**Kick-off: 20 L spraying quadcopter**

Spray contractors want a battery-powered quadcopter for fields that tractors can't enter. They own the machines, work them daily in season and repair them themselves. We plan 2,000 a year.

**Work**
- Carries 20 kg (20 L) of liquid and hovers with it for at least 7 minutes.
- Sprays up to 10 L/min in all. The pilot changes drop size in flight.
- Reports the remaining liquid in flight to within 0.5 L, also when the machine tilts.
- Senses obstacles ahead and behind, follows the ground and can work at night.
- Withstands pull-ups at 1.8 times its take-off weight.

**Handling**
- Takes off from a track 3 m wide, propellers included.
- Travels in a pickup within 1.1 m long, 0.85 m wide and 0.75 m high. One person makes it ready without tools.
- Two people lift it out: at most 30 kg without battery and liquid.
- Lands on soft soil. With the feet sunk 30 mm, the tank and pumps must still be 60 mm clear.
- Drains on level ground to under 50 mL left in the tank.

**Power**
- The contractors' field chargers take 14-cell packs of 53.2 V. A pack must change by hand within a minute and must not go in the wrong way round.

**Surroundings and repair**
- Rain, dust, sun, crop chemicals and a daily wash with a hose.
- A damaged arm must be changed in the field within 30 minutes, with hand tools.

**Our shop**
We build farm machinery in metal and plastic. Our moulds form no threads, and thick solid plastic sections come out with voids. Plan around both.

---

## What the rotors must lift

I allow 31.5 kg for the machine with its 8 kg battery. With 20 kg of liquid it takes off at 51.5 kg, or 505 N: 126 N a rotor in hover. A pull-up at 1.8 times that gives 230 N a rotor, which sizes the arms, hinges and frame.

## Propeller size and flight time

A 1,091 mm propeller sweeps 0.935 m², so its ideal hover power is 126^1.5 / √(2 × 1.225 × 0.935) = 935 W. At an estimated 61% overall, that is 1,530 W or 29 A. A 20 Ah pack used to 80% lasts 20 × 0.8 × 60 / (4 × 29) = 8.3 minutes.

| Choice | Option | Result |
|---|---|---|
| Propeller | 900 mm | Power rises by 1,091/900; 6.8 minutes, too short |
| | **1,091 mm** | 8.3 minutes; 2.55 m across the front pair |
| Transport | Arms that come off | Power, signals and two hoses to part each time |
| | **Folding arms** | Everything stays connected |
| Frame | Flat | Front and rear arms fold into the same space |
| | **Rising 20° to the nose** | Front arms fold over the rear ones |
| Liquid left | Level probe | A 5° tilt moves the surface about 15 mm at the wall, over 1 L |
| | **Weighing the tank** | Hardly depends on where the liquid lies |
| Tank outlet | Downward | Neck, manifold and drain cap take about 80 mm of the 115 mm under the tank |
| | **Forward, level with the sump's floor** | Lowest wet part at 102 mm |

A folded arm with its propeller is 125 mm high: 23 mm below its axis and 102 mm above. The frame rises 430 × sin 20° = 147 mm, so the two layers pass. Folded, the machine is about 0.92 m long, 0.72 m wide and 0.62 m high.

## Arms, hinges and frame

The arms are carbon tubes, 32 mm outside and 28 mm inside. At a front socket's mouth, 230 N × 532 mm / 1,331 mm³ = 92 MPa. The slot for the controller's wires weakens the tube further out, where the smaller moment gives about 88 MPa. The slot's corners can treble this locally, so the tubes' maker still has to name a lay-up that bears it. Aluminium tubes of this size would add 0.5 kg.

Each arm swings on a 10 mm pin in PTFE-lined bushes. The front hinges see 230 N × 0.63 m = 145 N m. Between the top of the stop faces and the lower bush, 37 mm apart, that makes 3.9 kN, or about 35 MPa on the bush, which bears about 250 MPa at rest. The pin's bending between the ears is still to be worked out; soft 304 yields at about 205 MPa, so it may need a harder steel.

A cam hook opposite the pin draws the stop faces together. The rotor's peak torque of 16 N m, over 54 mm, asks 300 N of it. Lift asks more, since it presses the stop faces together at least 15 mm beside the pin: 3.9 kN × 15 / 54 = 1.1 kN in a pull-up, or 1.3 kN with the torque of that moment. A preload of 1,000 N would be enough in hover, but in a pull-up the faces could part slightly. Steering can add 17% to a rotor's thrust there, which asks 1.3 × 1.17 = 1.5 kN, so an eccentric sets the preload to 1.7 kN. Whether the faces then stay shut, and whether a hand still closes the lever, is to be tested before release; the same test gives the pull on the lever by which the preload is set. The root of the lever's hook sees about 550 MPa, too much for soft 420 steel, so the levers are hardened. A spring plunger locks them.

The frame is 30 × 40 × 2 mm box tube on four forged nodes. If one beam took a front arm's whole 159 N m, even the section with a load cell's access hole would see 70 MPa, or about 175 MPa at the hole's edge, below the alloy's 240 MPa yield.

## Rotor drive

| Per rotor | Needed | Available |
|---|---|---|
| Hover torque | 5.7 N m (estimate) | 7 N m rated |
| Pull-up torque | 5.7 × 1.8 = 10.3 N m | 16 N m peak |
| Supply, hover | 29 A | 36 A rated |
| Supply, pull-up | 29 × 1.8^1.5 = 70 A | pack gives 75 A a rotor for 30 s |

The motor turns 92 rpm/V, so 7 N m needs 7 / 0.104 = 67 A in the phases. It drives the propeller directly. Its two 6002 bearings stand 22.4 mm apart. An estimated flapping moment of 17 N m at 8 m/s loads each with 760 N, for (5.6 / 0.76)³ = 400 million turns, or 3,300 hours at 2,000 rpm.

The blades fold between two clamp bars. A 16 mm spacer lets four screws pull both bars tight, so both carry the flapping. The blade root is 14 mm thick, which our moulds can't fill soundly, so a core is moulded first and a skin over it. The blades' strength in a pull-up isn't worked out yet.

## Tank, pumps and spray

The tank stands in the rear of the frame on three load cells and holds about 24 L to the brim. A recess in its front parts the liquid against slosh. Two gutters drain the heel over the rear beam.

Two pumps face each other on a cross-shaped manifold ahead of the sump. Each 34 mm impeller reaches 16 m/s at 9,000 rpm, worth about 1.3 bar; the anti-drip valves open at 0.3 bar.

Fixed spray tips set drop size by their holes, so I use spinning discs, whose speed sets it. Flinging 5 L/min off a 64 mm disc takes 0.083 kg/s × ω × (0.032 m)². The motor's rated 0.035 N m allows about 4,000 rpm there. At 15,000 rpm it allows 1.3 L/min a disc.

## Battery, wiring and head

The pack slides down two guides, 36 and 56 mm wide, onto a blind-mating socket. Turned round, it stops on the wide guide. A pull-up draws 4 × 70 = 280 A, 80 A more than the socket carries lastingly, so it is a type rated at 300 A for 30 s, like the pack. That leaves only 7% over an estimate, less the pumps' and discs' share, so the draw has to be measured; above 300 A both need a higher rating. Its 16 × 3 mm copper blades warm by only about 5 K in that time, contact heat not counted. Two busbars feed the arms through 10 AWG silicone wire. Each arm has one sealed plug, and its loom crosses the hinge in a free loop; so does each rear arm's hose.

A gasketed head on the front beam holds the flight electronics, front radar, camera and lamps. Further radars look back and down.

## Pieces and processes

| Pieces | Material | Process and what it asks |
|---|---|---|
| Beams, cross bar, skids | 6061-T6 | Sawn or bent tube; holes drilled |
| Nodes, root sockets | 6061-T6 | Forged with 3° draft; joints milled |
| Motor bases, clamps, bells, controller cases | A380 | Die-cast, 8,000 of each a year; motor seats turned |
| Blade clamps; latch levers | 6061-T6; stainless 420 | Stamped flat; levers then hardened |
| Hinge pins; eccentrics, motor shafts | Stainless 304; 303 | Headed and ground; turned |
| Blades and cores, controller trays, clips, guides, stalks | PA6-GF30 | Moulded with draft |
| Tank | HDPE | Rotationally moulded: hollow, no core, rounded edges |
| Manifold, pump housings, caps, strainer | PP | Moulded; threads cut on the lathe |
| Spray discs, impellers | Acetal | Moulded |
| Cradle, straps, sensor plate | 5052-H32 | Laser-cut, bent where needed |
| Head tray, nose cover | ASA | Moulded |
| Pads, liners, wire seals | EPDM | Compression moulded |

Bought: arm tubes, motor stators and magnet rings, bearings, pump and disc motors, load cells, battery, sensors, connectors and valves.

## Assembly and repair

1. Join nodes and beams with epoxy and screws.
2. Fit head tray, connector board, battery cradle, load cells and landing gear.
3. Pin on the arms, plug them in and add the nozzles.
4. Lower in the tank; fit filter, pump set and hoses.
5. Close the nose, then fit propellers and battery.

To change an arm, undo its plug, latch and hinge nut and draw the pin. A rear arm also needs its hose freed and a new ear clip. With the new arm on, set the latch's eccentric again by the pull on the lever, with a spring balance.

## Check against the brief

| Target | Verdict |
|---|---|
| 20 L | Met: about 24 L to the brim |
| 7 minutes' hover | 8.3 calculated; to be tested |
| 10 L/min | To be tested |
| Drop size changed in flight | To be tested: the discs' speed can be changed in flight, but fine drops come only at low flow; at full flow they would need stronger disc motors, which stays open |
| Liquid left within 0.5 L | To be tested; the hoses pull slightly on the tank, and unless the software corrects it, a 13° tilt sideways shifts the reading by 0.5 L; fore and aft about 4° can, since two load cells slope 20° with the frame |
| Sensing, ground following, night work | Equipment fitted; to be tested |
| Pull-up at 1.8 times weight | Not met yet: hinge bushes and beams hold by calculation, but the arm connectors' rating is too low; the tubes, hinge pins, blades, latches' pull and the drive's short overload are unproven |
| 3 m track | Met: 2.55 m |
| Pickup space | Met: 0.92 × 0.72 × 0.62 m |
| Made ready by one person, no tools | To be tested |
| 30 kg lift | Met: 23.5 kg estimated |
| 60 mm clear with feet sunk 30 mm | Met: 72 mm |
| Under 50 mL left | About 20 mL estimated; to be tested |
| 53.2 V pack, one way round | Met: 14 cells; turned round, its 37 mm groove can't pass the 56 mm guide |
| Pack changed in a minute | To be tested |
| Weather, chemicals, washing | To be tested; the filler gasket must change from EPDM, which oily chemicals swell, to FKM |
| Arm changed in 30 minutes | To be tested |

Weak spots, all still open:
- Ridges or stubble over 100 mm reach the sump and pumps. The contractors have yet to be asked whether their fields need taller skids.
- Blade flutter is estimated from 3,500 rpm, close above the 3,300 rpm that the motors could reach. It needs a test first. The controllers also cap the speed at 2,900 rpm. Over a pull-up's 2,000 × √1.8 = 2,680 rpm that leaves (2,900 / 2,680)² − 1 = 17% thrust for steering, less than without the cap.
- A pull-up puts 70 A through arm connectors rated at 50 A, so they miss the need. A type rated for 70 A over the pack's 30 s has to be found. If it is larger, its thread in the root socket and its room beside the hinge have to be worked out.
- The clips let a folded arm go at about 110 N, roughly a 1 g sideways jolt. Rough roads need a tie, so a 3 m strap for the folded arms has to come with the machine, but it isn't in the model yet; once round everything takes 2 × (0.72 + 0.62) = 2.7 m.
- The arms have no fuses of their own; the pack's protection serves them. It lets through enough to set a 10 AWG wire alight, so each arm needs a fuse at the busbars, under a larger cover, that blows before the wire burns. This need is missed. The fuse must carry 70 A for 30 s and steering bursts of 29 × (2,900 / 2,000)³ = 88 A, since a fuse that blows in flight brings the machine down. Its melting curve has to be matched to the wire, which may have to be thicker, and the busbars and cover have to be laid out round four fuses.

Open points, which the model below doesn't show yet:
- Release waits for the arm connectors, arm fuses, FKM filler gasket and arm strap, for the sums on tubes, hinge pins and blades, and for the tests of the latches, of the current in a pull-up and of the blades' flutter.

design.py (build123d, millimetres) builds the pieces and their assembly, and ends with product, the parts list, where each made piece names the folder of its shop programs. Its other words: bodies: what moves as one, the first standing still; joins: how the copies of a body hold; joints: a tree, each at 0 in the pose drawn; stops: copies that meet at the end of a range; order: each copy with the way it comes from, and how far; show: about six seconds of the product at work; carries: the load of its use; yearly: how many are made in a year; spec: the ratings, loads, sizes and flows of such a product; drives: what moves each axis; tools: tool points with their payload; balances: it walks, flies, swims or balances; harnesses: wires and cables with their ends, holds and runs, cut to length. Part 1 of 5:

FILE: design.py
"""Crop-spraying quadcopter, 20 L: sloping frame, four folding arms, two pumps and two spinning-disc nozzles. The nose points to +y."""

from collections import namedtuple
from functools import cache
from math import copysign, cos, radians, sin, sqrt, tan

from build123d import *


# ---- Frame
CORNERS = [(1, True), (-1, True), (1, False), (-1, False)]  # (side, front) of arms 1 to 4
SIDES = (1, -1)
FRAME_HALF, FRAME_LENGTH, FRAME_SLOPE = 150, 430, 20
REAR_Y, REAR_Z = -245, 280
FRONT_Y = REAR_Y + FRAME_LENGTH * cos(radians(FRAME_SLOPE))
FRONT_Z = REAR_Z + FRAME_LENGTH * sin(radians(FRAME_SLOPE))
BEAM_W, BEAM_H, BEAM_WALL, BEAM_R = 30, 40, 2, 3
CROSS_SHOULDER, SIDE_SHOULDER = 30, 36  # from a corner to the end of its beams
SPIGOT_L, SPIGOT_R, SPIGOT_BORE, SPIGOT_BORE_L, SPIGOT_SCREW = 28, 3, 12, 40, 11
SPIGOT_PLAY = 0.3  # a side: it takes the tube's tolerance, and epoxy fills it before the screws are tightened
SPIGOT_W, SPIGOT_H = (size - 2 * BEAM_WALL - 2 * SPIGOT_PLAY for size in (BEAM_W, BEAM_H))
CROSS_BEAM_L = 2 * (FRAME_HALF - CROSS_SHOULDER)
SIDE_BEAM_L = FRAME_LENGTH - 2 * SIDE_SHOULDER
LEAD_IN, ACCESS_D = 0.8, 10.5

# ---- Corner nodes and arm hinges; x runs along the arm, +y toward the side it folds to
ARM_SWEEP = {True: 33, False: -45}
ARM_RISE = {True: 0, False: 9}
ARM_LENGTH = {True: 690, False: 650}  # corner to rotor axis
ARM_FOLD = {True: 120, False: 131}
FORGE_DRAFT, FORGE_STOCK = 3, 1.5
NODE_HALF_H, NODE_BACK, NODE_SIDE, NODE_BORE, NODE_BORE_L = 28, 18, 19, 25, 66
STUB_W, STUB_END_W, STUB_H = 37, 32, 41
HINGE_X, HINGE_Y, EAR_R, EAR_GAP = 60, 30, 12, 36
STOP_FACE_Y, EAR_SLOT_X, EAR_SLOT_R = 18.5, 13, 11
LATCH_Y = -23  # the faces that the latch lies on
LEG_AT = {True: 38, False: 14}
LEG_BOSS_D, LEG_BOSS_Z, LEG_SEAT_Z, LEG_SCREW_DROP, LEG_SCREW_SEAT, LEG_SPOT_D = 36, -48, -17, 21, 14.5, 12
PIN_D, PIN_PLAY, PIN_L, PIN_HEAD_D, PIN_HEAD_H, PIN_THREAD, PIN_THREAD_L, PIN_KEY = 10, 0.04, 55, 16, 5, 8, 13, 6
BUSH_D, BUSH_L, BUSH_FLANGE, BUSH_T, WASHER_T = 12, 12, 18, 1, 1.6  # ISO 3547 flanged bush
KNUCKLE_R, KNUCKLE_H, KNUCKLE_SPOT_D = 10.5, 33.8, 23
NOSE_AT, NOSE_ANGLE, NOSE_R = 13, 104, 3  # the stop of the folded arm
SOCKET_L, SOCKET_ROOT_D, SOCKET_END_D, SOCKET_BLOCK_L, SOCKET_WEB_L, SOCKET_HALF_H, SOCKET_RIB_Z = 98, 42, 38, 42, 34, 26, 20.5
SOCKET_FACE_Y = 19
TUBE_D, TUBE_BORE, TUBE_SEAT, GLUE_GAP, TUBE_PAST_MOTOR = 32, 28, 40, 0.1, 26
WIRE_BORE, WIRE_EXIT_X, HOSE_D, TUBE_SCREW_X = 25, 19, 10, 78
GLAND_D, GLAND_PITCH, GLAND_L, GLAND_HEAD_D, GLAND_HEAD_H = 20, 1.5, 9, 24, 3  # M20 x 1.5 cable entry, EN 60423
SHELL_D, SHELL_L, BOOT_Z, BOOT_D, BOOT_L = 19, 11, 22, 15, 18  # the arm's connector
BOOT_TURN = {True: 120, False: 95}  # its boot is set so that the loom bends alike both ways as the arm folds
LATCH_T, LATCH_PIVOT_X, LATCH_REACH, LATCH_TAIL, LATCH_R, LATCH_OPEN = 3, 14, 28, 86, 14, 40
STUD_D, STUD_PLAY, STUD_L, LATCH_RAMP = 8, 0.2, 3.1, 1.2
ECCENTRIC, ECCENTRIC_BORE, ECCENTRIC_RIM, ECCENTRIC_L, ECCENTRIC_H = 0.5, 5.1, 12.5, 3.4, 6  # sets the latch's grip
LATCH_STOP_R, LATCH_STOP_D, LATCH_STOP_DEPTH = 17, 4, 5
DETENT_R, DETENT_THREAD, DETENT_PITCH, DETENT_PIN, DETENT_HOLE, DETENT_TRAVEL = 28, 8, 0.75, 5, 5.2, 5  # the latch's index plunger
CLIP_Y = {True: 13, False: -108}  # the clips of the folded arms stand here on the side beams
CLIP_OUT, CLIP_RISE, CLIP_BORE, CLIP_MOUTH, CLIP_JAW, CLIP_RIB, CLIP_W = 89.4, 53.3, 44, 40, 4, 6, 18
LINER_MOUTH, LINER_FLARE = 29, 9  # a pull of about 110 N frees the tube; the bore flares both ways, as the tube lies askew
LINER_TURN = {True: 0, False: -7}  # its mouth looks the way that the tube comes
CLIP_FOOT_L, CLIP_FOOT_W, CLIP_FOOT_T, CLIP_SCREW, CLIP_WALL = 42, 30, 4, 14.5, 2.8

# ---- Landing gear
SKID_D, SKID_WALL, SKID_BEND, LEG_PLAY, LEG_STRAIGHT = 18, 2, 45, 0.2, 50
PAD_D, PAD_L = 30, 34
SKID_CORNERS = [(186, -372, PAD_D / 2), (192, -240, PAD_D / 2), (194, -178, 66), (206, 172, 66), (211, 244, PAD_D / 2), (216, 386, PAD_D / 2)]
CROSS_BAR_Z, TEE_LIP, TEE_FLOOR, TEE_L, TEE_D, TEE_END_D = 226, 4, 11.5, 34, 24.5, 23

# ---- Motors; the origin lies on the tube's axis, under the rotor
CLAMP_GAP, HUB_R, CAST_WALL = 0.5, 35, 2.5
BASE_OUTSIDE = [(HUB_R, CLAMP_GAP), (HUB_R + 1.5, 9), (54, 17), (58.5, 23), (59, 30.5)]
BASE_INSIDE = [(56.6, 30.5), (56.1, 24), (52.4, 19), (34.2, 10.7), (33, 3)]
CLAMP_SCREWS = [(x, y) for x in (-13, 13) for y in (-23, 23)]
CLAMP_WELLS = [(x, y + copysign(3, y)) for x, y in CLAMP_SCREWS]
CLAMP_SEAT_Z, CLAMP_BOTTOM, CLAMP_FOOT_R, BASE_BOSS_Z = -7, -23, 24, 15
WEEP_D, WEEP_Z, WEEP_ANGLES = 4, 4.5, (45, 90, 135)  # each pocket between the base's ribs drains past the clamp
PEG_X, PEG_D, PEG_H, PEG_PLAY = -27, 6, 3, 0.1  # keys the base to the tube
BEARING_BORE, BEARING_D, BEARING_W, BEARING_INNER = 15, 32, 9, 20.4  # 6002-2RS C3
JOURNAL_D, BEARING_SEAT_D = BEARING_BORE + 0.01, BEARING_D + 0.02  # m5 and G6: the inner rings are tight; the upper outer ring is bonded, the lower one slides
SEAT_FLOOR, WAVE_D, WAVE_BORE, WAVE_T, WAVE_H, WAVES = 25, 31.6, 26.4, 0.4, 1.6, 3  # the wave washer as fitted; it preloads both bearings the way of the lift
BEARING_Z = (SEAT_FLOOR + WAVE_H, 49)
BEARING_TOP = BEARING_Z[1] + BEARING_W
COLUMN_D, COLUMN_TOP, COLUMN_BORE, COLUMN_FOOT_D = 40, 62, 27, 43
BORE_GROOVE, BORE_GROOVE_W, SHAFT_GROOVE, SHAFT_GROOVE_W = 33.7, 1.3, 14.3, 1.1  # DIN 472 and DIN 471
STATOR_D, STATOR_H, STATOR_Z, STATOR_TEETH, MAGNETS = 111, 18, 33, 36, 42
RING_D, RING_BORE, RING_Z, RING_TOP = 126, 120, 32, 53.5
PHASE_Z, PHASE_PITCH = 24.5, 8
SHAFT_END, SHAFT_COLLAR, FLANGE_D, FLANGE_Z, FLANGE_TOP, PILOT_D, PILOT_TOP = 23, 19, 32, 62.5, 68, 10, 74.5
BELL_D, BELL_TOP, BELL_SPIGOT_Z, BELL_VENTS, BELL_SEAT_D = 132, 71, 51.5, 8, 36
BELL_INSIDE = [(RING_BORE / 2 - 2.5, BELL_SPIGOT_Z), (RING_BORE / 2 - 3.5, 56.5), (26, 57), (24, 59), (22.5, 66.5), (21, FLANGE_TOP + 0.3), (BELL_SEAT_D / 2, FLANGE_TOP + 0.3),
               (BELL_SEAT_D / 2 - 0.8, FLANGE_TOP - 0.5), (0, FLANGE_TOP - 0.5)]
HUB_SCREWS = [(x, y) for x in (-8, 8) for y in (-8, 8)]

# ---- Propellers
PROP_D, BLADE_PIVOT = 1091, 38
ROTOR_ANGLE = [294, 350, 320, 74]
ROTOR_SENSE = [1, -1, -1, 1]  # 1: anticlockwise from above
BAR_T, BAR_W, BAR_END_R, BLADE_WASHER = 4, 32, 13, 1
ROOT_R, ROOT_T, BLADE_LAND = 19, 14, 1
BLADE_BUSH_D, BLADE_BUSH_L = 12, 12  # ISO 2795
BLADE_Z = BELL_TOP + BAR_T + BLADE_WASHER + ROOT_T / 2
HUB_SPACER_L = ROOT_T + 2 * BLADE_WASHER  # the hub screws draw both clamps tight on it, so that they share the blades' flapping
HUB_TOP = BELL_TOP + 2 * BAR_T + HUB_SPACER_L
BLADE_FOLD = 121  # each way, until the blade meets the hub spacer
BLADE_ROWS = [  # from the pivot, chord, leading edge, pitch, thickness; the thickness keeps flutter above the top speed
    (10, 30, 15, 0, 11.5), (42, 38, 18, 8, 11), (82, 58, 24, 17, 9.6), (132, 82, 32, 18, 8.8), (205, 84, 32, 13.5, 8), (290, 72, 27, 10, 6.6),
    (375, 59, 21, 8, 5), (440, 48, 16, 7, 3.6), (482, 38, 10, 6, 2.7), (PROP_D / 2 - BLADE_PIVOT, 24, 2, 6, 2)]
CORE_SHARE = 0.45  # of the thickness; the thick part of a blade is moulded in two shots, core and skin, so that it has no voids
CORE_CHORDS = [(0.1, 0.72), (0.08, 0.72), (0.06, 0.68), (0.05, 0.65), (0.06, 0.62), (0.08, 0.54), *[(0.12, 0.46)] * 4]  # the core's part of the chord in each row
CORE_L, CORE_ROOT_R, CORE_ROOT_T, CORE_EYE_D = 360, 16, 5.6, 19
GATE_STUB = 0.1  # what trimming leaves of the core's gate; the skin covers it
CORE_PIP, CORE_PIP_ROWS = (10, 3), (2, 4, 5)  # pips hold the core in the middle of the second mould

# ---- Speed controllers; the origin lies on the tube's axis
ESC_AT, ESC_L, ESC_W, ESC_R, ESC_WALL, ESC_RIM, ESC_TOP = -186, 166, 52, 10, 2, 20, 37.5
ESC_STEP, ESC_ROOF, ESC_FIN_PITCH, ESC_FLANGE, ESC_LIP = 17, 28.5, 7, 4, 1.6
ESC_SCREWS = [(x, y) for x in (-75, 75) for y in (-20, 20)]
ESC_BOSSES = [(x, y) for x in (-78, 78) for y in (-23, 23)]
ESC_SLOT_X, ESC_SLOT_L, ESC_SLOT_W = -67, 24, 18
ESC_BOARD_L, ESC_BOARD_W, BOARD_T = 140, 44, 1.6
ESC_BOARD_HOLES = [(x, y) for x in (-65, 65) for y in (-18, 18)]
ESC_WIRE_X, ESC_WIRE_Y, ESC_WIRE_HOLE = -65, 4, 3.5  # the supply wires are soldered through the board
FET_X, FET_L, FET_W, FET_TOP, GAP_PAD_T = 43, 28, 36, 24, 1.5

# ---- Nozzles; the origin is the tilt pivot
NOZZLE_TURN, NOZZLE_LEAN, NOZZLE_DROP, NOZZLE_SCREW_R = 30, 22, 17, 8
NOZZLE_TILT, TILT_STOP_H = 10, 10.9  # the lug's fan meets the bracket's screws
BRACKET_T, BRACKET_L, LUG_W, LUG_D = 2, 28, 16, 12
STALK_NECK_D, STALK_D, STALK_NECK_Z, STALK_CONE_Z, STALK_END, STALK_WALL = 22, 45, -13, -68, -90, 2
HEAD_SPIGOT_D, HEAD_TOP, HEAD_FLOOR, HEAD_CONE_Z, HEAD_END, HEAD_END_D, HEAD_SCREW_Z = 40.6, -80, -107, -121, -126, 36, -85
SPRAY_MOTOR_D, SPRAY_MOTOR_L, SPRAY_MOTOR_SCREW, SPRAY_LEAD_Z, SPRAY_LEAD_TURN, SPRAY_LEAD_HOLE = 30, 30, 10, -73, 135, 11
PORT_Z, PORT_FLAT, PORT_THREAD, FEED_R, FEED_D, VALVE_X, VALVE_TOP = -114, 21, 8, 11, 5, -34, -86
DISC_D, DISC_Z, DISC_T, DISC_RIBS, DISC_TEETH, DISC_HUB_TOP, DISC_HUB_END = 64, -139, 2, 12, 36, -133, -143

# ---- Tank; a facet is three corners of its right half
TANK_WALL, TANK_EDGE, TANK_HALF, TANK_FRONT, TANK_TOP, TANK_BOTTOM, TANK_BAND = 3, 12, 178, 25, 588, 115, 4
CELL_H, CELL_L, CELL_W, CELL_ALONG, CELL_SCREWS = 26, 76, 18, 215, (-54, -36)  # load cells
BOSS_D, BOSS_T, BOSS_HOLE, BOSS_L = 28, 3, 16, 14  # the spin-welded inserts that hold the tank down
BUFFER_D, BUFFER_T, TANK_SHOULDER = 20, 5, 12  # the tank slides on its screws' shoulders by its own tolerance and warmth
SEAT_OUT = TANK_HALF - FRAME_HALF + BOSS_T + BUFFER_T
HEEL_Z = REAR_Z + BEAM_H / 2 + CELL_H
CHIN, BROW, CROWN = (93, -325, 382), (90, -302, 562), (84, -288, TANK_TOP)
HEEL, SHOULDER, TEMPLE = (104, -285, HEEL_Z), (TANK_HALF, -245, 340), (TANK_HALF, -222, 532)
WAIST_HALF, WAIST_BACK = 124, -216
WAIST, HIP, WAIST_FRONT = (92, WAIST_BACK, 205), (WAIST_HALF, -186, 205), (WAIST_HALF, TANK_FRONT, 182)
RECESS_HALF, RECESS_BACK, RECESS_FLOOR, RECESS_FALL, RECESS_R, RECESS_EDGE = 90, -142, 205, 25, 20, 8  # parts the front against slosh and leaves 24 L to the brim
SUMP_HALF, SUMP_BACK, SUMP_TOP = 48, -88, 160
SUMP_FRONT, SUMP_STEP = 11, 152  # the outlet neck lies under this step, so that the tank goes in past the battery cradle
FILLER_Y, FILLER_D, FILLER_PITCH, FILLER_H, FILLER_BORE, FILLER_HOLE = -218, 108, 3, 22, 100, 105
FILLER_SKIRT = 8  # the cap's plain skirt squares it on the neck before its two turns of thread start
NECK_FLANGE, NECK_FLANGE_T, NECK_PLAY, TANK_COVE = 122, 3, 0.4, 8
SAW_SPRING = 0.06  # the wall closes up behind the hole saw
CAP_H, CAP_RIBS, RELIEF_Z, GASKET_T = 19, 12, 0.3, 2
LEDGE_Z, LEDGE_R = 17, 47.5  # the strainer hangs here, inside the cap's seal
STRAINER_T, STRAINER_H, STRAINER_RIM, STRAINER_MOUTH, STRAINER_FLOOR = 1.5, 60, FILLER_BORE / 2 - 0.5, LEDGE_R - 0.5, 41
SIGHT_X, SIGHT_Z, SIGHT_D = 22, 520, 12  # 20 L stand at the sight glass
BREATHER_D, BREATHER_BORE = 12, 6  # in the filler cap
GAUGE_X, GAUGE_Z, GAUGE_D, GAUGE_PROBE = 20, 182, 12, 9
RUBBER_GRIP = 0.5  # a rubber stem is so much wider than its hole
STRAP_T, STRAP_W, STRAP_LOW, STRAP_HIGH, STRAP_PITCH, STRAP_HOLE = 3, 26, 13, 58, 12, 9
HEEL_BOSS, HEEL_SPACER = 36, 20  # up the slope from the heel; behind the rear load cell
GUTTER_X, GUTTER_D, GUTTER_L, GUTTER_FALL = 80, 50, 100, 3  # two gutters beside the rear load cell drain the heel into the waist

# ---- Pump set, ahead of the sump and no lower than the tank; the origin is the middle of the manifold, z points to the tank
UNION_D, UNION_PITCH, UNION_BORE, UNION_L, UNION_PLAY, UNION_DEPTH = 36, 2, 30, 10, 0.2, 9  # M36 x 2
O_RING_AT, O_RING_ROOT, O_RING_GROOVE, SNAP_WIRE, PASSAGE = 4.5, 26.8, 2.8, 2, 22
OUTLET_L, MANIFOLD_UP, MANIFOLD_ARM, DRAIN_D, DRAIN_END = TANK_FRONT - SUMP_FRONT, 29, 30, 28, -33
OUTLET_PAD_D, OUTLET_PAD_L, OUTLET_PAD_R, OUTLET_HOLE = 54, 40, 6, 28
FILTER_H = 60
OUTLET_Z = TANK_BOTTOM + TANK_WALL + PASSAGE / 2  # the passage is level with the sump's floor: the tank drains, and the pumps stand high over the ground
NUT_WALL, NUT_RIBS, NUT_DEPTH = 2.8, 18, UNION_L + SNAP_WIRE - 1
VOLUTE_X, VOLUTE_END, VOLUTE_D, VOLUTE_BORE, PUMP_EAR = 39, 58, 44, 38, 25
TAIL_X, TAIL_Y, TAIL_TOP, TAIL_D, TAIL_BORE = 46, 12, 40, 8.4, 6
TAIL_L, BARB_D, BARB_L, EAR_CLIP_W = 15, 9.4, 5, 6  # barbed tails for 10 x 8 hose
METER_TAILS = [((0, 1, 0), 29), ((1, 0, 0), 28)]  # in and out, on the right
PUMP_CLOCK, PUMP_MOTOR_L, IMPELLER_D, IMPELLER_BACK, IMPELLER_VANES = 62, 42, 34, 51, 6
SMALL_SHAFT, SMALL_FLAT, SMALL_PLAY, IMPELLER_HUB = 5, 2, 0.05, 7
SMALL_GROOVE, SMALL_GROOVE_W = 4.8, 0.7  # DIN 471

# ---- Battery bay
BAY_Y, BAY_FLOOR, CRADLE_T, CRADLE_BEND = 84, 295, 2, 2
BAY_HALF = FRAME_HALF - BEAM_W / 2
CRADLE_BACK, CRADLE_FRONT, CRADLE_SIDE_FRONT, CRADLE_H = -48, 44, 28, 122
BAY_BOLTS = [(0, 96), (0, 114), (-40, 90)]  # forward of the bay's middle, over its floor
METER_TAB_W, METER_TAB_H, METER_DROP, METER_SCREW = 90, 66, 52, 30
BATTERY_W, BATTERY_T, BATTERY_H, BATTERY_FEET = 244, 104, 270, 6
GUIDE_W = {1: 36, -1: 56}  # right and left: a pack that is turned round stops on top of the wide one
GUIDE_DEPTH, GUIDE_LOW, GUIDE_TOP, GUIDE_WALL, GUIDE_PLAY, GUIDE_LEAD, GUIDE_LEAD_L = 18, 24, 176, 2.5, 0.5, 5, 12
LOCK_SIDE, LOCK_Z, LOCK_RAMP, LOCK_RAMP_L, LOCK_RAMP_W = -1, 154, 6, 28, 14
DOCK_W, DOCK_T, DOCK_H, DOCK_SCREW, DOCK_PLUG_H = 96, 56, 8, 40, 23
CONTACT_W, CONTACT_T, CONTACT_H, CONTACTS = 16, 3, 18, [(-14, 0), (14, 0)]
BUSBAR_L, BUSBAR_W, BUSBAR_T, BUSBAR_Y, BUSBAR_FIX, LUG_X, LUG_Y = 124, 28, 3, 17.5, 16, 54, 6.5
LID_L, LID_W, LID_H, LID_WALL, LID_SCREWS = 170, 88, 24, 2, [(x, y) for x in (-76, 76) for y in (-37, 37)]
SHEET_GASKET, SQUEEZE = 1.5, 0.3  # a flat gasket, and how far it is pressed
WIRE_SEAL, TAP_SEAL, SEAL_LIP, ARM_WIRE_D, TAP_LOOM_D = (57, 19), (12, 9), 1, 5.4, 3.5  # width and height of the cover's notches
LUG_WIRE_Z = -DOCK_H - BUSBAR_T - ARM_WIRE_D / 2

# ---- Head; x to the left, y up, z forward from the front beam
HEAD_Z, TRAY_W, TRAY_H, TRAY_R, TRAY_DEPTH, TRAY_WALL, TRAY_DRAFT = 415, 244, 142, 24, 52, 2.5, 1.5
NOSE_ROWS = [(0, TRAY_W, TRAY_H, TRAY_R), (28, 232, 134, 28), (56, 196, 112, 32)]  # forward, width, height, corner
RIM_OUT, SKIRT_T, SKIRT_H, SKIRT_PLAY = 4, 2, 4, 0.4  # the flanges of the gasket, and the cover's skirt round them
SPONGE_T, SPONGE_SQUEEZE = 2, 0.7  # the head's gasket is closed-cell sponge, soft enough for the nose's tapping screws
VENT_D, VENT_T, VENT_Y, VENT_HOLE, VENT_PITCH = 29, 0.3, -45, 4, 7  # a membrane behind a grille lets the barometer feel the outside air
VENT_HOLES = [(x, VENT_Y + y) for x, y in ((0, 0), *(polar(VENT_PITCH, 60 * k) for k in range(6)))]
SLEEVE_D, SLEEVE_FLANGE, SLEEVE_T = 8, 12, 1  # the frame's screws bear on steel sleeves in the tray's floor
NOSE_SCREWS = [(side * x, sense * y) for x, y in ((46, 60), (110, 42)) for side in SIDES for sense in SIDES]
HUB_W, HUB_H, HUB_Z = 196, 82, 24  # connector board
HUB_HOLES = [(side * x, y) for side in SIDES for x, y in ((93, -20), (93, 36), (28, -36), (28, 36))]
MODULE_X, MODULE_W, MODULE_H, MODULE_T, MODULE_SCREWS = (-56, 0, 56), 52, 56, 17, [(-21, 0), (21, 0)]
SENSOR_Z, SENSOR_W, SENSOR_H, SENSOR_T = 68, 176, 104, 1.5
SENSOR_POSTS = [(x, y) for x in (-36, 36) for y in (-47, 47)]
RADAR_W, RADAR_H, RADAR_T, RADAR_SCREW, RADAR_Y = 76, 36, 26, 28, 22
CAMERA_D, CAMERA_Y, CAMERA_SCREW, CAMERA_AXIS, LAMP_D, LAMP_X, LAMP_Y = 30, -24, 17, 19, 30, 64, -14
CAMERA_WINDOW, CAMERA_WINDOW_Y, LAMP_L, PANE_LAP, PANE_T, PANE_SINK = 42, -27, 35, 4, 2, 1
LOOM_X, LOOM_Z, COAX_X, COAX_Y, COAX_HOLE, COAX_D = (-80, 0, 80), 28, 92, 52, 8, 1.4
LOOM_HOLES, LOOM_DS = (28, 38, 28), (5.5, 6.5, 5.5)  # each hole passes its loom's plug; a slit grommet then closes it round the loom
MAST_H, AERIAL_ALONG, AERIAL_L, AERIAL_LEAN, AERIAL_SCREW = 90, 200, 168, 10, 14

# ---- Cable sockets of bought units: where, and which way
SOCKET_OUT = 3
LUG_T = 1  # a loom's ring lug lies between each lug screw's head and its busbar
CELL_SOCKET, PUMP_SOCKET, METER_SOCKET = ((0, 12 - CELL_L, 12), (0, -1, 0)), ((0, 21, PUMP_MOTOR_L - 9), (0, 1, 0)), ((0, 30, 0), (0, 1, 0))
RADAR_SOCKETS = {"rear": ((RADAR_W / 2, -11, 8), (1, 0, 0)), "height": ((0, RADAR_H / 2, 14), (0, 1, 0))}
SPRAY_SOCKET = ((14, 0, SPRAY_LEAD_Z), (1, 0, 0))  # turned by SPRAY_LEAD_TURN

# ---- Electrics; CAN is the motors' bus, BUS the sensors'
PACK_VOLTS, MOTOR_AMPS, PHASE_AMPS = 53.2, 36, 67  # at the motor's rated 1,900 W and 7 N m
ARM_PINS, SENSOR_PINS, LAMP_PINS = ["CANH", "CANL", "GND", "THROTTLE"], ["+12V", "BUSH", "BUSL", "GND"], ["LAMP_54V", "LAMP_RETURN"]
SIDE_PINS = [[net.replace("THROTTLE", f"THROTTLE{arm}") for arm in arms for net in ARM_PINS] + 2 * SENSOR_PINS for arms in ((1, 3), (2, 4))]
PAYLOAD_PINS = ["+54V", "BUSH", "GND", "PUMP1_PWM", "GND", "+12V", "BUSH", "+12V", "BUSH", "+12V", "LEVEL",
                "GND", "BUSL", "PUMP1_54V", "PUMP2_PWM", "PUMP2_54V", "GND", "BUSL", "GND", "BUSL", "GND"]
HUB_SOCKETS = [("Front radar-1", 0, 26, SENSOR_PINS), ("Camera yoke-1", -24, -12, SENSOR_PINS + ["VIDEO_P", "VIDEO_N"]), ("Lamp-1", 70, 22, LAMP_PINS), ("Lamp-2", -70, 22, LAMP_PINS)]

# ---- Screws
COARSE = {3: 0.5, 4: 0.7, 5: 0.8, 6: 1, 8: 1.25}
CLEAR = {3: 3.4, 4: 4.5, 5: 5.5, 6: 6.6, 8: 8.2}
CAP_HEAD = {3: 5.5, 4: 7, 5: 8.5, 6: 10, 8: 13}  # ISO 4762
BUTTON_HEAD = {3: 5.7, 4: 7.6, 5: 9.5, 6: 10.5}  # ISO 7380
LOCKNUT = {5: (8, 4.7, 6.2), 6: (10, 5.2, 7), 8: (13, 6.8, 9.2)}  # ISO 7040: across flats, hexagon, height
WASHER = {4: (9, 4.3, 0.8), 5: (10, 5.3, 1), 6: (12, 6.4, WASHER_T), 8: (16, 8.4, WASHER_T)}  # ISO 7089: outside, bore, thickness
CLINCH_BODY, CLINCH_HOLE = {4: 7.9, 5: 8.7}, {4: 5.4, 5: 6.4}  # self-clinching nuts
RIVET_NUT_HOLE, RIVET_NUT_HEAD_H = 6, 0.5  # M4

# ---- Blade bolts, ISO 7379; the shoulder ends inside the lower clamp, so that the nut sets the blade's friction
SHOULDER_SCREW_D = 8  # shoulder diameter, h8
SHOULDER_SCREW_L = 25  # shoulder length, +0.25 / 0
SHOULDER_SCREW_M = 6  # thread, major diameter
SHOULDER_SCREW_PITCH = 1  # thread pitch
SHOULDER_SCREW_B = 11  # thread length below the shoulder, neck included
SHOULDER_SCREW_NECK = 4.58  # neck diameter between thread and shoulder
SHOULDER_SCREW_NECKW = 2.6  # neck length, without thread
SHOULDER_SCREW_RELIEF = 2  # grinding relief under the head, where the shoulder doesn't guide
SHOULDER_SCREW_HEAD = 13  # head diameter
SHOULDER_SCREW_K = 5.5  # head height
SHOULDER_SCREW_HEX = 4  # hexagon socket, across flats
SHOULDER_SCREW_SOCKET = 3.3  # socket depth

BASE = (Align.CENTER, Align.CENTER, Align.MIN)
Drilling = namedtuple("Drilling", "at along d depth thread", defaults=[0])  # thread: its length, if d is tapped


def outline(points, plane=Plane.XZ, radius=0):
    """A closed polygon on a plane; with a radius its corners are rounded."""
    with BuildSketch(plane) as sketch:
        with BuildLine():
            Polyline(*points, close=True)
        make_face()
        if radius:
            fillet(sketch.vertices(), radius)
    return sketch.sketch


def rounded(width, height, radius, z=0, at=((0, 0),)):
    """Rounded rectangles at height z."""
    with BuildSketch(Plane.XY.offset(z)) as sketch:
        with Locations(*at):
            RectangleRounded(width, height, radius)
    return sketch.sketch


def circles(d, z=0, at=((0, 0),)):
    """Circles at height z."""
    with BuildSketch(Plane.XY.offset(z)) as sketch:
        with Locations(*at):
            Circle(d / 2)
    return sketch.sketch


def rod(at, along, d, length, mode=Mode.ADD):
    """A cylinder that starts at a point."""
    add(Solid.make_cylinder(d / 2, length, Plane(at, z_dir=along)), mode=mode)


def block(xs, ys, zs, mode=Mode.ADD):
    """A box between two values on each axis."""
    add(Solid.make_box(*(abs(b - a) for a, b in (xs, ys, zs)), Plane((min(xs), min(ys), min(zs)))), mode=mode)


def drill(holes):
    """Cuts plain and tapped holes."""
    for hole in holes:
        if hole.thread:
            rod(hole.at, hole.along, hole.d, hole.thread, Mode.SUBTRACT)
        rod(hole.at, hole.along, hole.d - (COARSE[hole.d] if hole.thread else 0), hole.depth, Mode.SUBTRACT)


def drafted(sketch, up, down, draft=FORGE_DRAFT):
    """A forged lump: a sketch on the parting plane, drawn both ways."""
    with BuildPart() as lump:
        extrude(sketch, up, taper=draft)
        extrude(sketch, -down, taper=draft)
    return lump.part


def turned(points):
    with BuildPart() as part:
        revolve(outline(points))
    return part.part


def polar(radius, angle):
    return radius * cos(radians(angle)), radius * sin(radians(angle))


def point(place, x=0, y=0, z=0):
    return (place * Pos(x, y, z)).position


def way(place, x=0, y=0, z=0):
    return (point(place, x, y, z) - place.position).normalized()


# ---- Places


def hand(side, front):
    """1 if the arm folds anticlockwise."""
    return -side if front else side


def corner_place(side, front):
    sweep_angle = ARM_SWEEP[front] if side > 0 else 180 - ARM_SWEEP[front]
    return Pos(side * FRAME_HALF, *((FRONT_Y, FRONT_Z) if front else (REAR_Y, REAR_Z))) * Rot(Z=sweep_angle) * Rot(Y=-ARM_RISE[front])


def leg_top(side, front):
    return point(corner_place(side, front), LEG_AT[front], 0, LEG_SEAT_Z)


def skid_path(side):
    """The corners of a skid's centre line, from the rear leg's top to the front one's."""
    rear, front, drop = leg_top(side, False), leg_top(side, True), Vector(0, 0, LEG_STRAIGHT)
    return [rear, rear - drop, *(Vector(side * x, y, z) for x, y, z in SKID_CORNERS), front - drop, front]


def tee_place(side):
    """On the front leg's axis; z along the cross bar, x up the leg."""
    low, high = skid_path(side)[-3:-1]
    leg = high - low
    return Plane(low + leg * ((CROSS_BAR_Z - low.Z) / leg.Z), x_dir=(0, leg.Y, leg.Z), z_dir=(-side, 0, 0)).location


CROSS_BAR_L = 2 * (tee_place(1).position.X - TEE_FLOOR)


# ---- Frame


def spigot_planes(front):
    """The shoulders of a node's two spigots, cross beam first: z along the beam, x out of the frame."""
    side, fore = (-1, 1) if front else (1, -1)
    local = corner_place(side, front).inverse()
    across, along = way(local, -side), way(local, 0, *polar(-fore, FRAME_SLOPE))
    return [Plane(across * CROSS_SHOULDER, x_dir=way(local, 0, fore), z_dir=across), Plane(along * SIDE_SHOULDER, x_dir=way(local, side), z_dir=along)]


def leg_plane(front):
    """The floor of a node's leg socket: z down the leg, x toward its screw."""
    local = corner_place(-1 if front else 1, front).inverse()
    return Plane((LEG_AT[front], 0, LEG_SEAT_Z), x_dir=(0, -1, 0), z_dir=way(local, 0, 0, -1))


def node_holes(front):
    holes = [Drilling(plane.from_local_coords((SPIGOT_W / 2, y, SPIGOT_L / 2)), -plane.x_dir, 5, 19, 15) for plane in spigot_planes(front) for y in (-SPIGOT_SCREW, SPIGOT_SCREW)]
    return holes + [Drilling((0, 0, NODE_HALF_H), (0, 0, -1), 6, 12, 9)] * front  # for the antenna mast


@cache
def node_forging(front):
    face, flank = HINGE_X + FORGE_STOCK + 1, LATCH_Y - FORGE_STOCK - 1
    with BuildPart() as forging:
        with BuildSketch(mode=Mode.PRIVATE) as plan:
            Polygon((-NODE_BACK, -12), (4, -17), (26, flank), (face, flank), (face, NODE_SIDE), (HINGE_X, HINGE_Y + EAR_R - 1), (HINGE_X - 7, HINGE_Y + EAR_R - 2.5),
                    (HINGE_X - 36, NODE_SIDE), (-NODE_BACK, 12), align=None)
            fillet(plan.vertices().filter_by(lambda v: v.Y < NODE_SIDE - 1), 5)
            with Locations((HINGE_X, HINGE_Y)):
                Circle(EAR_R)
        add(drafted(plan.sketch, NODE_HALF_H, NODE_HALF_H))
        for plane in spigot_planes(front):
            level = Vector(plane.z_dir.X, plane.z_dir.Y)
            reach = (plane.origin.length + SPIGOT_L) * level.length + abs(plane.z_dir.Z) * SPIGOT_H / 2 + FORGE_STOCK + 0.5
            stub_plan = outline([(x, sense * y) for sense in (-1, 1) for x, y in [(0, STUB_W / 2), (reach - 3, STUB_END_W / 2), (reach, STUB_END_W / 2 - 3)][::-sense]], Plane.XY)
            stub = drafted(Plane((0, 0, 0), x_dir=level, z_dir=(0, 0, 1)) * stub_plan, 56, 56)
            if abs(plane.z_dir.Z) > 0.2:  # a steep stub ends square to its beam
                stub = stub.split(plane.offset(SPIGOT_L + 1.1), Keep.BOTTOM)
            up = plane.y_dir * (1 if plane.y_dir.Z > 0 else -1)
            for sense in (1, -1):  # top and bottom follow the beam, but stay on their side of the parting
                over = Plane(up * sense * STUB_H / 2, z_dir=up * sense) * Box(200, 200, 80, align=BASE, mode=Mode.PRIVATE)
                stub -= over & Pos(0, 0, sense * 53) * Box(200, 200, 100, mode=Mode.PRIVATE)
            add(stub)
        boss_x = leg_plane(front).from_local_coords((0, 0, LEG_SCREW_DROP)).X
        extrude(circles(LEG_BOSS_D, 0, [(boss_x, 0)]), LEG_BOSS_Z, taper=FORGE_DRAFT)
        for pocket in ([(14, -13), (34, -18), (34, 14), (14, 11)], [(39, -18), (55, -18), (55, 16), (47, 24), (39, 18)]):
            extrude(outline(pocket, Plane.XY.offset(NODE_HALF_H), 3), 8, dir=(0, 0, -1), taper=7, mode=Mode.SUBTRACT)
    return forging.part


@cache
def node(front):
    """The node whose arm folds anticlockwise: front left or rear right."""
    with BuildPart() as spigot:
        extrude(rounded(SPIGOT_W, SPIGOT_H, SPIGOT_R), SPIGOT_L)
        chamfer(spigot.edges().group_by(Axis.Z)[-1], LEAD_IN)
    waste = Box(STUB_W + 14, 90, 60, align=BASE) - spigot.part
    leg = leg_plane(front)
    with BuildPart() as part:
        add(node_forging(front))
        for plane in spigot_planes(front):
            add(plane * waste, mode=Mode.SUBTRACT)
            rod(plane.from_local_coords((0, 0, SPIGOT_L)), -plane.z_dir, SPIGOT_BORE, SPIGOT_BORE_L, Mode.SUBTRACT)
        block((HINGE_X, HINGE_X + 20), (-40, STOP_FACE_Y), (-40, 40), Mode.SUBTRACT)  # stop face
        extrude(Plane.XZ * rounded(80, EAR_GAP, EAR_SLOT_R, -fold_stop(front), [(EAR_SLOT_X + 40, 0)]), -50, mode=Mode.SUBTRACT)  # between the ears
        block((16, HINGE_X + 20), (LATCH_Y, -32), (-40, 40), Mode.SUBTRACT)
        seat = leg.from_local_coords((LEG_SCREW_SEAT, 0, LEG_SCREW_DROP))
        rod(seat, leg.x_dir, LEG_SPOT_D, 20, Mode.SUBTRACT)
        drill([Drilling((HINGE_X, 0, 0), (-1, 0, 0), NODE_BORE, NODE_BORE_L), Drilling((HINGE_X, HINGE_Y, -40), (0, 0, 1), PIN_D, 80),
               Drilling(leg.origin, leg.z_dir, SKID_D + LEG_PLAY, 50), Drilling(seat, -leg.x_dir, 5, 8, 8),
               Drilling((HINGE_X + LATCH_PIVOT_X - LATCH_REACH, LATCH_Y, 0), (0, 1, 0), 5, 14, 14), *node_holes(front)])
    return part.part


def fold_stop(front):
    """The floor between the ears, which the socket's nose meets when the arm is folded."""
    return round(HINGE_Y + polar(NOSE_AT, NOSE_ANGLE + ARM_FOLD[front])[1] - NOSE_R, 2)


def make_front_left_node():
    return node(True)


def make_front_right_node():
    return mirror(node(True), Plane.XZ)


def make_rear_right_node():
    return node(False)


def make_rear_left_node():
    return mirror(node(False), Plane.XZ)


def beam(length, holes):
    """Box tube along y, from 0."""
    with BuildPart() as part:
        with BuildSketch(Plane.XZ):
            RectangleRounded(BEAM_W, BEAM_H, BEAM_R)
            RectangleRounded(BEAM_W - 2 * BEAM_WALL, BEAM_H - 2 * BEAM_WALL, BEAM_R - BEAM_WALL, mode=Mode.SUBTRACT)
        extrude(amount=-length)
        drill(holes)
    return part.part


def outer_hole(side, y, z, d):
    return Drilling((side * BEAM_W / 2, y, z), (-side, 0, 0), d, 8)


def end_holes(side, length):
    return [outer_hole(side, y, z, CLEAR[5]) for y in (SPIGOT_L / 2, length - SPIGOT_L / 2) for z in (-SPIGOT_SCREW, SPIGOT_SCREW)]


def far_wall_holes(at, along, width):
    """A screw's head passes the near wall and bears on the far one."""
    return [Drilling(at, along, CLEAR[5], width + 3), Drilling(at, along, ACCESS_D, 8)]


def cell_holes(places):
    return [hole for y in places for hole in far_wall_holes((0, y, -BEAM_H / 2), (0, 0, 1), BEAM_H)]


def side_beam_place(side):
    return Pos(side * FRAME_HALF, REAR_Y, REAR_Z) * Rot(X=FRAME_SLOPE) * Pos(0, SIDE_SHOULDER)


def clip_along(front):
    return (CLIP_Y[front] - REAR_Y) / cos(radians(FRAME_SLOPE))


def side_beam_holes(side):
    local = side_beam_place(side).inverse()
    cradle = [hole for y, z in BAY_BOLTS for hole in far_wall_holes(point(local, side * (BAY_HALF + BEAM_W), BAY_Y + y, BAY_FLOOR + z), (-side, 0, 0), BEAM_W)]
    feet = [(AERIAL_ALONG, AERIAL_SCREW), *((clip_along(front), CLIP_SCREW) for front in CLIP_Y)]
    nuts = [outer_hole(side, along - SIDE_SHOULDER + y, z, RIVET_NUT_HOLE) for along, half in feet for y, z in (polar(sense * half, -FRAME_SLOPE) for sense in SIDES)]
    return end_holes(side, SIDE_BEAM_L) + cradle + nuts + cell_holes(CELL_ALONG - SIDE_SHOULDER + side * y for y in CELL_SCREWS)


def rear_beam_holes():
    radar = [outer_hole(1, CROSS_BEAM_L / 2 + side * (RADAR_W / 2 + 6), 0, RIVET_NUT_HOLE) for side in SIDES]
    return end_holes(1, CROSS_BEAM_L) + radar + cell_holes(CROSS_BEAM_L / 2 + y for y in CELL_SCREWS)


def make_right_beam():
    return beam(SIDE_BEAM_L, side_beam_holes(1))


def make_left_beam():
    return beam(SIDE_BEAM_L, side_beam_holes(-1))


def make_front_beam():
    return beam(CROSS_BEAM_L, end_holes(1, CROSS_BEAM_L))


def make_rear_beam():
    return beam(CROSS_BEAM_L, rear_beam_holes())


# ---- Landing gear


def skid(side):
    corners = [corner - leg_top(side, False) for corner in skid_path(side)]
    with BuildPart() as part:
        with BuildLine() as path:
            FilletPolyline(*corners, radius=SKID_BEND)
        with BuildSketch():
            Circle(SKID_D / 2)
            Circle(SKID_D / 2 - SKID_WALL, mode=Mode.SUBTRACT)
        sweep(path=path.wire())
        drill(skid_holes(side))
    return part.part


def skid_holes(side):
    origin, holes = leg_top(side, False), []
    for front in (False, True):
        out = way(corner_place(side, front), 0, -hand(side, front))
        holes.append(Drilling(leg_top(side, front) - origin - Vector(0, 0, LEG_SCREW_DROP) + out * SKID_D / 2, -out, 5.2, 6))
    return holes + [Drilling(point(tee_place(side), 0, 0, -SKID_D / 2 - 0.5) - origin, (-side, 0, 0), CLEAR[5], SKID_D + 4)]


def make_right_skid():
    return skid(1)


def make_left_skid():
    return skid(-1)


def make_foot_pad():
    with BuildPart() as part:
        Cylinder(PAD_D / 2, PAD_L)
        fillet(part.edges().filter_by(GeomType.CIRCLE), 4)
        with Locations((0, 0, -PAD_L / 6), (0, 0, PAD_L / 6)):
            Torus(PAD_D / 2 + 0.5, 1.8, mode=Mode.SUBTRACT)
        Hole((SKID_D + GLUE_GAP) / 2)
    return part.part


def cross_bar_holes():
    return [Drilling((side * RADAR_SCREW, 0, SKID_D / 2), (0, 0, -1), CLEAR[4], SKID_D + 3) for side in SIDES]


def make_cross_bar():
    with BuildPart() as part:
        with BuildSketch(Plane.YZ):
            Circle(SKID_D / 2)
            Circle(SKID_D / 2 - SKID_WALL, mode=Mode.SUBTRACT)
        extrude(amount=CROSS_BAR_L / 2, both=True)
        drill(cross_bar_holes())
    return part.part


def tee_saddle():
    low, high = skid_path(1)[-3:-1]
    leg = way(tee_place(1).inverse(), *(high - low))
    with BuildPart() as saddle:
        rod(leg * -60, leg, SKID_D, 120)
    return saddle.part


def make_cross_bar_tee():
    with BuildPart() as part:
        revolve(outline([(0, TEE_LIP), (TEE_D / 2, TEE_LIP), (TEE_END_D / 2, TEE_L), (SKID_D / 2 + 0.25, TEE_L), (SKID_D / 2 + 0.05, TEE_FLOOR), (0, TEE_FLOOR)]))
        with BuildPart(mode=Mode.SUBTRACT):  # cored beside the saddle
            extrude(circles(SKID_D, TEE_FLOOR), TEE_LIP - TEE_FLOOR, taper=1)
            rod((-TEE_D, 0, 0), (1, 0, 0), 2 * TEE_FLOOR + 1, 2 * TEE_D, Mode.SUBTRACT)
        add(tee_saddle(), mode=Mode.SUBTRACT)
        Hole(CLEAR[5] / 2)
    return part.part


# ---- Arms


@cache
def socket_forging():
    start, flank = -FORGE_STOCK - 1, LATCH_Y - FORGE_STOCK - 1
    with BuildPart() as forging:
        revolve(outline([(2, 0), (2, 15), (SOCKET_WEB_L - 4, SOCKET_ROOT_D / 2), (SOCKET_L + 1, SOCKET_END_D / 2), (SOCKET_L + 2.5, 0)], Plane.XY), Axis.X)
        add(drafted(outline([(start, flank), (SOCKET_BLOCK_L, flank), (SOCKET_BLOCK_L, 16), (start, 16)], Plane.XY, 4), SOCKET_HALF_H, SOCKET_HALF_H))
        add(drafted(outline([(20, flank + 0.3), (56, flank + 0.3), (68, -12), (20, -12)], Plane.XY, 3), 13, 13))  # pad for the latch
        rib = drafted(outline([(20, -7.5), (SOCKET_L - 8, -7.5), (SOCKET_L - 8, 7.5), (20, 7.5)], Plane.XY, 5), SOCKET_HALF_H, SOCKET_HALF_H)
        side_view = [(0, SOCKET_HALF_H - 1), (SOCKET_BLOCK_L, SOCKET_HALF_H - 1), (TUBE_SCREW_X - 10, SOCKET_RIB_Z), (SOCKET_L, SOCKET_RIB_Z)]
        add(rib & extrude(outline(side_view + [(x, -z) for x, z in reversed(side_view)]), 20, both=True, mode=Mode.PRIVATE))
        add(drafted(outline([(start, 8), (SOCKET_WEB_L, 8), (7, HINGE_Y + 6), (start, HINGE_Y)], Plane.XY, 2), KNUCKLE_H / 2 - 1, KNUCKLE_H / 2 - 1))
        add(drafted(circles(2 * KNUCKLE_R, at=[(0, HINGE_Y)]), KNUCKLE_H / 2 + FORGE_STOCK, KNUCKLE_H / 2 + FORGE_STOCK))
        with BuildSketch(mode=Mode.PRIVATE) as nose:
            with Locations((0, HINGE_Y)):
                SlotCenterPoint(polar(NOSE_AT - 4, NOSE_ANGLE), polar(NOSE_AT, NOSE_ANGLE), 2 * NOSE_R)
        add(drafted(nose.sketch, 10, 10))
    return forging.part


LATCH_STOP_AT = polar(LATCH_STOP_R, LATCH_OPEN / 2)
DETENT_HOLES = [polar(DETENT_R, angle) for angle in (0, LATCH_OPEN)]  # shut and open


def make_root_socket():
    with BuildPart() as part:
        add(socket_forging())
        block((-20, 0), (-40, SOCKET_FACE_Y), (-40, 40), Mode.SUBTRACT)  # stop face
        block((SOCKET_L, SOCKET_L + 10), (-40, 40), (-40, 40), Mode.SUBTRACT)
        block((-20, SOCKET_L), (LATCH_Y, -40), (-40, 40), Mode.SUBTRACT)
        for sense in (1, -1):
            rod((0, HINGE_Y, sense * KNUCKLE_H / 2), (0, 0, sense), KNUCKLE_SPOT_D, 10, Mode.SUBTRACT)
            rod((WIRE_EXIT_X, 0, sense * SOCKET_HALF_H), (0, 0, -sense), GLAND_D, GLAND_L + 1, Mode.SUBTRACT)
        seat = (TUBE_D + GLUE_GAP) / 2
        revolve(outline([(0, 0), (0, WIRE_BORE / 2), (TUBE_SEAT, WIRE_BORE / 2), (TUBE_SEAT, seat), (SOCKET_L - LEAD_IN, seat), (SOCKET_L, seat + LEAD_IN), (SOCKET_L, 0)], Plane.XY),
                Axis.X, mode=Mode.SUBTRACT)
        drill([Drilling((0, HINGE_Y, -30), (0, 0, 1), BUSH_D, 60), Drilling((WIRE_EXIT_X, 0, -30), (0, 0, 1), GLAND_D - GLAND_PITCH, 60),
               Drilling((TUBE_SCREW_X, 0, -30), (0, 0, 1), 4, 60, 60), Drilling((LATCH_PIVOT_X, LATCH_Y, 0), (0, 1, 0), 6, 14, 14),
               Drilling((LATCH_PIVOT_X + LATCH_STOP_AT[0], LATCH_Y, LATCH_STOP_AT[1]), (0, 1, 0), LATCH_STOP_D, LATCH_STOP_DEPTH),
               *(Drilling((LATCH_PIVOT_X + x, LATCH_Y, z), (0, 1, 0), DETENT_HOLE, DETENT_TRAVEL) for x, z in DETENT_HOLES)])
    return part.part


def make_hinge_pin():
    shank = (PIN_D - PIN_PLAY) / 2
    with BuildPart() as part:
        revolve(outline([(0, PIN_HEAD_H), (PIN_HEAD_D / 2 - 0.5, PIN_HEAD_H), (PIN_HEAD_D / 2, PIN_HEAD_H - 0.5), (PIN_HEAD_D / 2, 0), (shank, 0), (shank, 1 - PIN_L),
                         (PIN_THREAD / 2, -PIN_L), (PIN_THREAD / 2, -PIN_L - PIN_THREAD_L), (0, -PIN_L - PIN_THREAD_L)]))
        with BuildSketch(Plane.XY.offset(PIN_HEAD_H)):
            RegularPolygon(PIN_KEY / 2, 6, major_radius=False)
        extrude(amount=-PIN_KEY / 2, mode=Mode.SUBTRACT)
    return part.part

def lever_blank():
    """A cam hook: its slot draws the node's eccentric toward the pivot. An index plunger locks it, shut or open."""
    half, mouth = STUD_D / 2, 30
    with BuildPart() as part:
        with BuildSketch() as flat:
            with Locations(((LATCH_STOP_R - LATCH_REACH) / 2, 0)):
                SlotCenterToCenter(LATCH_REACH + LATCH_STOP_R, 2 * LATCH_R)
            Polygon((LATCH_STOP_R, -LATCH_R), (LATCH_TAIL, -6), (LATCH_TAIL, 6), (LATCH_STOP_R, LATCH_R), align=None)
            with Locations((LATCH_TAIL, 0)):
                Circle(6)
            with BuildLine():
                cam = ThreePointArc((-LATCH_REACH - half, 0), polar(LATCH_REACH + half + LATCH_RAMP / 3, 180 - mouth / 2), polar(LATCH_REACH + half + LATCH_RAMP, 180 - mouth))
                back = CenterArc((0, 0), LATCH_REACH - half - 0.4, 180, -1.5 * mouth)
                ThreePointArc(cam @ 0, (-LATCH_REACH, -half), back @ 0)
                Line(cam @ 1, back @ 1)
            make_face(mode=Mode.SUBTRACT)
            fillet(flat.vertices().filter_by(lambda v: v.X < 0 and v.Y > LATCH_R - 2), 1.5)
            Circle((STUD_D + STUD_PLAY) / 2, mode=Mode.SUBTRACT)
            with BuildLine(mode=Mode.PRIVATE):
                travel = CenterArc((0, 0), LATCH_STOP_R, -LATCH_OPEN / 2 + 0.4, LATCH_OPEN - 0.8)
            SlotArc(travel, LATCH_STOP_D + 0.4, mode=Mode.SUBTRACT)
            with Locations((DETENT_R, 0)):
                Circle((DETENT_THREAD - DETENT_PITCH) / 2 - 0.25, mode=Mode.SUBTRACT)
        extrude(amount=LATCH_T)
    return part.part


def make_latch_lever():
    with BuildPart() as part:
        add(lever_blank())
        rod((DETENT_R, 0, 0), (0, 0, 1), DETENT_THREAD, LATCH_T, Mode.SUBTRACT)
    return part.part


def eccentric_holes():
    return [Drilling((0, -ECCENTRIC, ECCENTRIC_H), (0, 0, -1), ECCENTRIC_BORE, ECCENTRIC_H + 3)]


def make_latch_eccentric():
    """Turned by its knurled rim until the lever closes at the pull that gives the preload, then clamped by its screw."""
    with BuildPart() as part:
        Cylinder(STUD_D / 2, ECCENTRIC_L, align=BASE)
        extrude(circles(ECCENTRIC_RIM, ECCENTRIC_L), ECCENTRIC_H - ECCENTRIC_L)
        drill(eccentric_holes())
    return part.part


def jaws_room(bore, mouth, flare):
    """A bore that opens toward +x through a narrower mouth with a lead-in."""
    half, reach = CLIP_W / 2, CLIP_BORE / 2 + CLIP_JAW + CLIP_RIB + 1
    wider = half * tan(radians(flare))
    lips = [(0, mouth / 2), (0.3 * bore, mouth / 2), (reach, mouth / 2 + 10)]
    with BuildPart() as room:
        revolve(outline([(0, -half), (bore / 2 + wider, -half), (bore / 2, 0), (bore / 2 + wider, half), (0, half)]))
        loft([outline([(x, sense * (y + wider * bool(z))) for sense in (-1, 1) for x, y in lips[::-sense]], Plane.XY.offset(z)) for z in (-half, 0, half)], ruled=True)
    return room.part


def clip_moulding():
    """Its foot lies on x = 0."""
    centre, half = Pos(CLIP_OUT, CLIP_RISE), CLIP_W / 2
    stem = outline([(1, 1 - CLIP_FOOT_W / 2), (CLIP_OUT - 11, CLIP_RISE - 21), (CLIP_OUT - 22, CLIP_RISE + 4), (1, CLIP_FOOT_W / 2 - 3)], Plane.XY)
    with BuildSketch() as pocket:
        offset(stem, -CLIP_WALL)
        with Locations(*[(CLIP_OUT * k / 3.5, 0) for k in (1, 2)]):
            Rectangle(CLIP_WALL - 0.5, 4 * CLIP_RISE, mode=Mode.SUBTRACT)  # ribs
        with Locations(centre):
            Circle(CLIP_BORE / 2 + CLIP_JAW, mode=Mode.SUBTRACT)
        fillet(pocket.vertices(), 1.5)
    with BuildPart() as part:
        add(drafted(stem, half, half, 1))
        for sense in (1, -1):
            extrude(Pos(Z=sense * half) * pocket.sketch, half - CLIP_WALL / 2, dir=(0, 0, -sense), taper=1, mode=Mode.SUBTRACT)
        add(drafted(rounded(CLIP_FOOT_T, CLIP_FOOT_W, 1, 0, [(CLIP_FOOT_T / 2, 0)]), CLIP_FOOT_L / 2, CLIP_FOOT_L / 2, 0.5))
        add(centre * drafted(circles(CLIP_BORE + 2 * CLIP_JAW), half, half, 1))
        add(centre * drafted(circles(CLIP_BORE + 2 * (CLIP_JAW + CLIP_RIB)), CLIP_WALL / 2, CLIP_WALL / 2, 1))  # rib round the jaws
        add(centre * Rot(Z=LINER_TURN[False] / 2) * jaws_room(CLIP_BORE, CLIP_MOUTH, 1), mode=Mode.SUBTRACT)
    return part.part


def make_clip_liner():
    with BuildPart() as part:
        Cylinder((CLIP_BORE - GLUE_GAP) / 2, CLIP_W)
        add(jaws_room(TUBE_D, LINER_MOUTH, LINER_FLARE), mode=Mode.SUBTRACT)
    return part.part


def clip_holes():
    return [Drilling((0, 0, side * CLIP_SCREW), (1, 0, 0), CLEAR[4], CLIP_FOOT_T + 3) for side in SIDES]


def make_arm_clip():
    with BuildPart() as part:
        add(clip_moulding())
        drill(clip_holes())
    return part.part


# ---- Motors


@cache
def motor_base_casting():
    foot = COLUMN_FOOT_D / 2
    with BuildPart() as envelope:
        revolve(outline([(0, CLAMP_GAP), *BASE_OUTSIDE, (0, BASE_OUTSIDE[-1][1])]))
    with BuildPart() as inside:
        add(tube_seat(CAST_WALL))
        extrude(circles(11, CLAMP_GAP, CLAMP_SCREWS), BASE_BOSS_Z, taper=3)
        for angle in (55, 125):
            extrude(Rot(Z=angle) * rounded(114, 3.6, 1.5, CLAMP_GAP), 21, taper=2)
        add(envelope.part, mode=Mode.INTERSECT)
    with BuildPart() as part:
        column = [(foot + 0.8, 3), (foot, STATOR_Z + 0.5), (COLUMN_D / 2 + 1, STATOR_Z + 0.5), (COLUMN_D / 2 + 0.4, COLUMN_TOP), (BEARING_D / 2 - 0.3, COLUMN_TOP),
                  (BEARING_D / 2 - 1, SEAT_FLOOR + 0.5), (COLUMN_BORE / 2, SEAT_FLOOR + 0.5), (COLUMN_BORE / 2 + 0.2, 21.5), (16.6, 20), (17.6, CLAMP_GAP)]
        revolve(outline(BASE_OUTSIDE + BASE_INSIDE + column))
        add(inside.part - Cylinder(foot - 1, 80, mode=Mode.PRIVATE))
        rim_r, rim_z = BASE_OUTSIDE[-1]
        block((rim_r - 1, rim_r), (-6.2, 6.2), (rim_z - 2.6, rim_z))  # gate pad
        add(tube_seat(), mode=Mode.SUBTRACT)
        extrude(circles(PEG_D, TUBE_D / 2 + 0.5, [(PEG_X, 0)]), -PEG_H - 0.5, taper=1)
        add(phase_notch(), mode=Mode.SUBTRACT)
    return part.part


def phase_notch():
    """The way in for the phase leads."""
    with BuildPart() as notch:
        extrude(rounded(20, 3 * PHASE_PITCH + 2, 3, 31, [(-58, 0)]), -11, taper=5)
    return notch.part


def tube_seat(wall=0):
    with BuildPart() as seat:
        revolve(outline([(-70, 0), (-70, TUBE_D / 2 + wall), (TUBE_PAST_MOTOR + wall, TUBE_D / 2 + wall), (TUBE_PAST_MOTOR + wall + 1, 0)], Plane.XY), Axis.X)
    return seat.part


def motor_base_holes():
    weeps = [Drilling((*polar(HUB_R + 1.5, side * angle), WEEP_Z), (*polar(-1, side * angle), 0), WEEP_D, 6) for side in SIDES for angle in WEEP_ANGLES]
    return [Drilling((x, y, CLAMP_GAP), (0, 0, 1), 4, BASE_BOSS_Z + 4, BASE_BOSS_Z + 2) for x, y in CLAMP_SCREWS] + weeps


def make_motor_base():
    seat, column = BEARING_SEAT_D / 2, COLUMN_D / 2
    with BuildPart() as part:
        add(motor_base_casting())
        revolve(outline([(0, SEAT_FLOOR), (seat, SEAT_FLOOR), (seat, COLUMN_TOP - LEAD_IN), (seat + LEAD_IN, COLUMN_TOP), (column - LEAD_IN, COLUMN_TOP), (column, COLUMN_TOP - LEAD_IN),
                         (column, STATOR_Z), (column + 5, STATOR_Z), (column + 5, COLUMN_TOP + 5), (0, COLUMN_TOP + 5)]), mode=Mode.SUBTRACT)
        extrude(circles(BORE_GROOVE, BEARING_TOP), BORE_GROOVE_W, mode=Mode.SUBTRACT)
        drill(motor_base_holes())
    return part.part


NOZZLE_SCREWS = [polar(NOZZLE_SCREW_R, side * NOZZLE_TURN + turn) for side in SIDES for turn in (0, 180)]


def motor_clamp_holes():
    return [Drilling((x, y, CLAMP_BOTTOM), (0, 0, 1), 4, 9, 6.5) for x, y in NOZZLE_SCREWS]
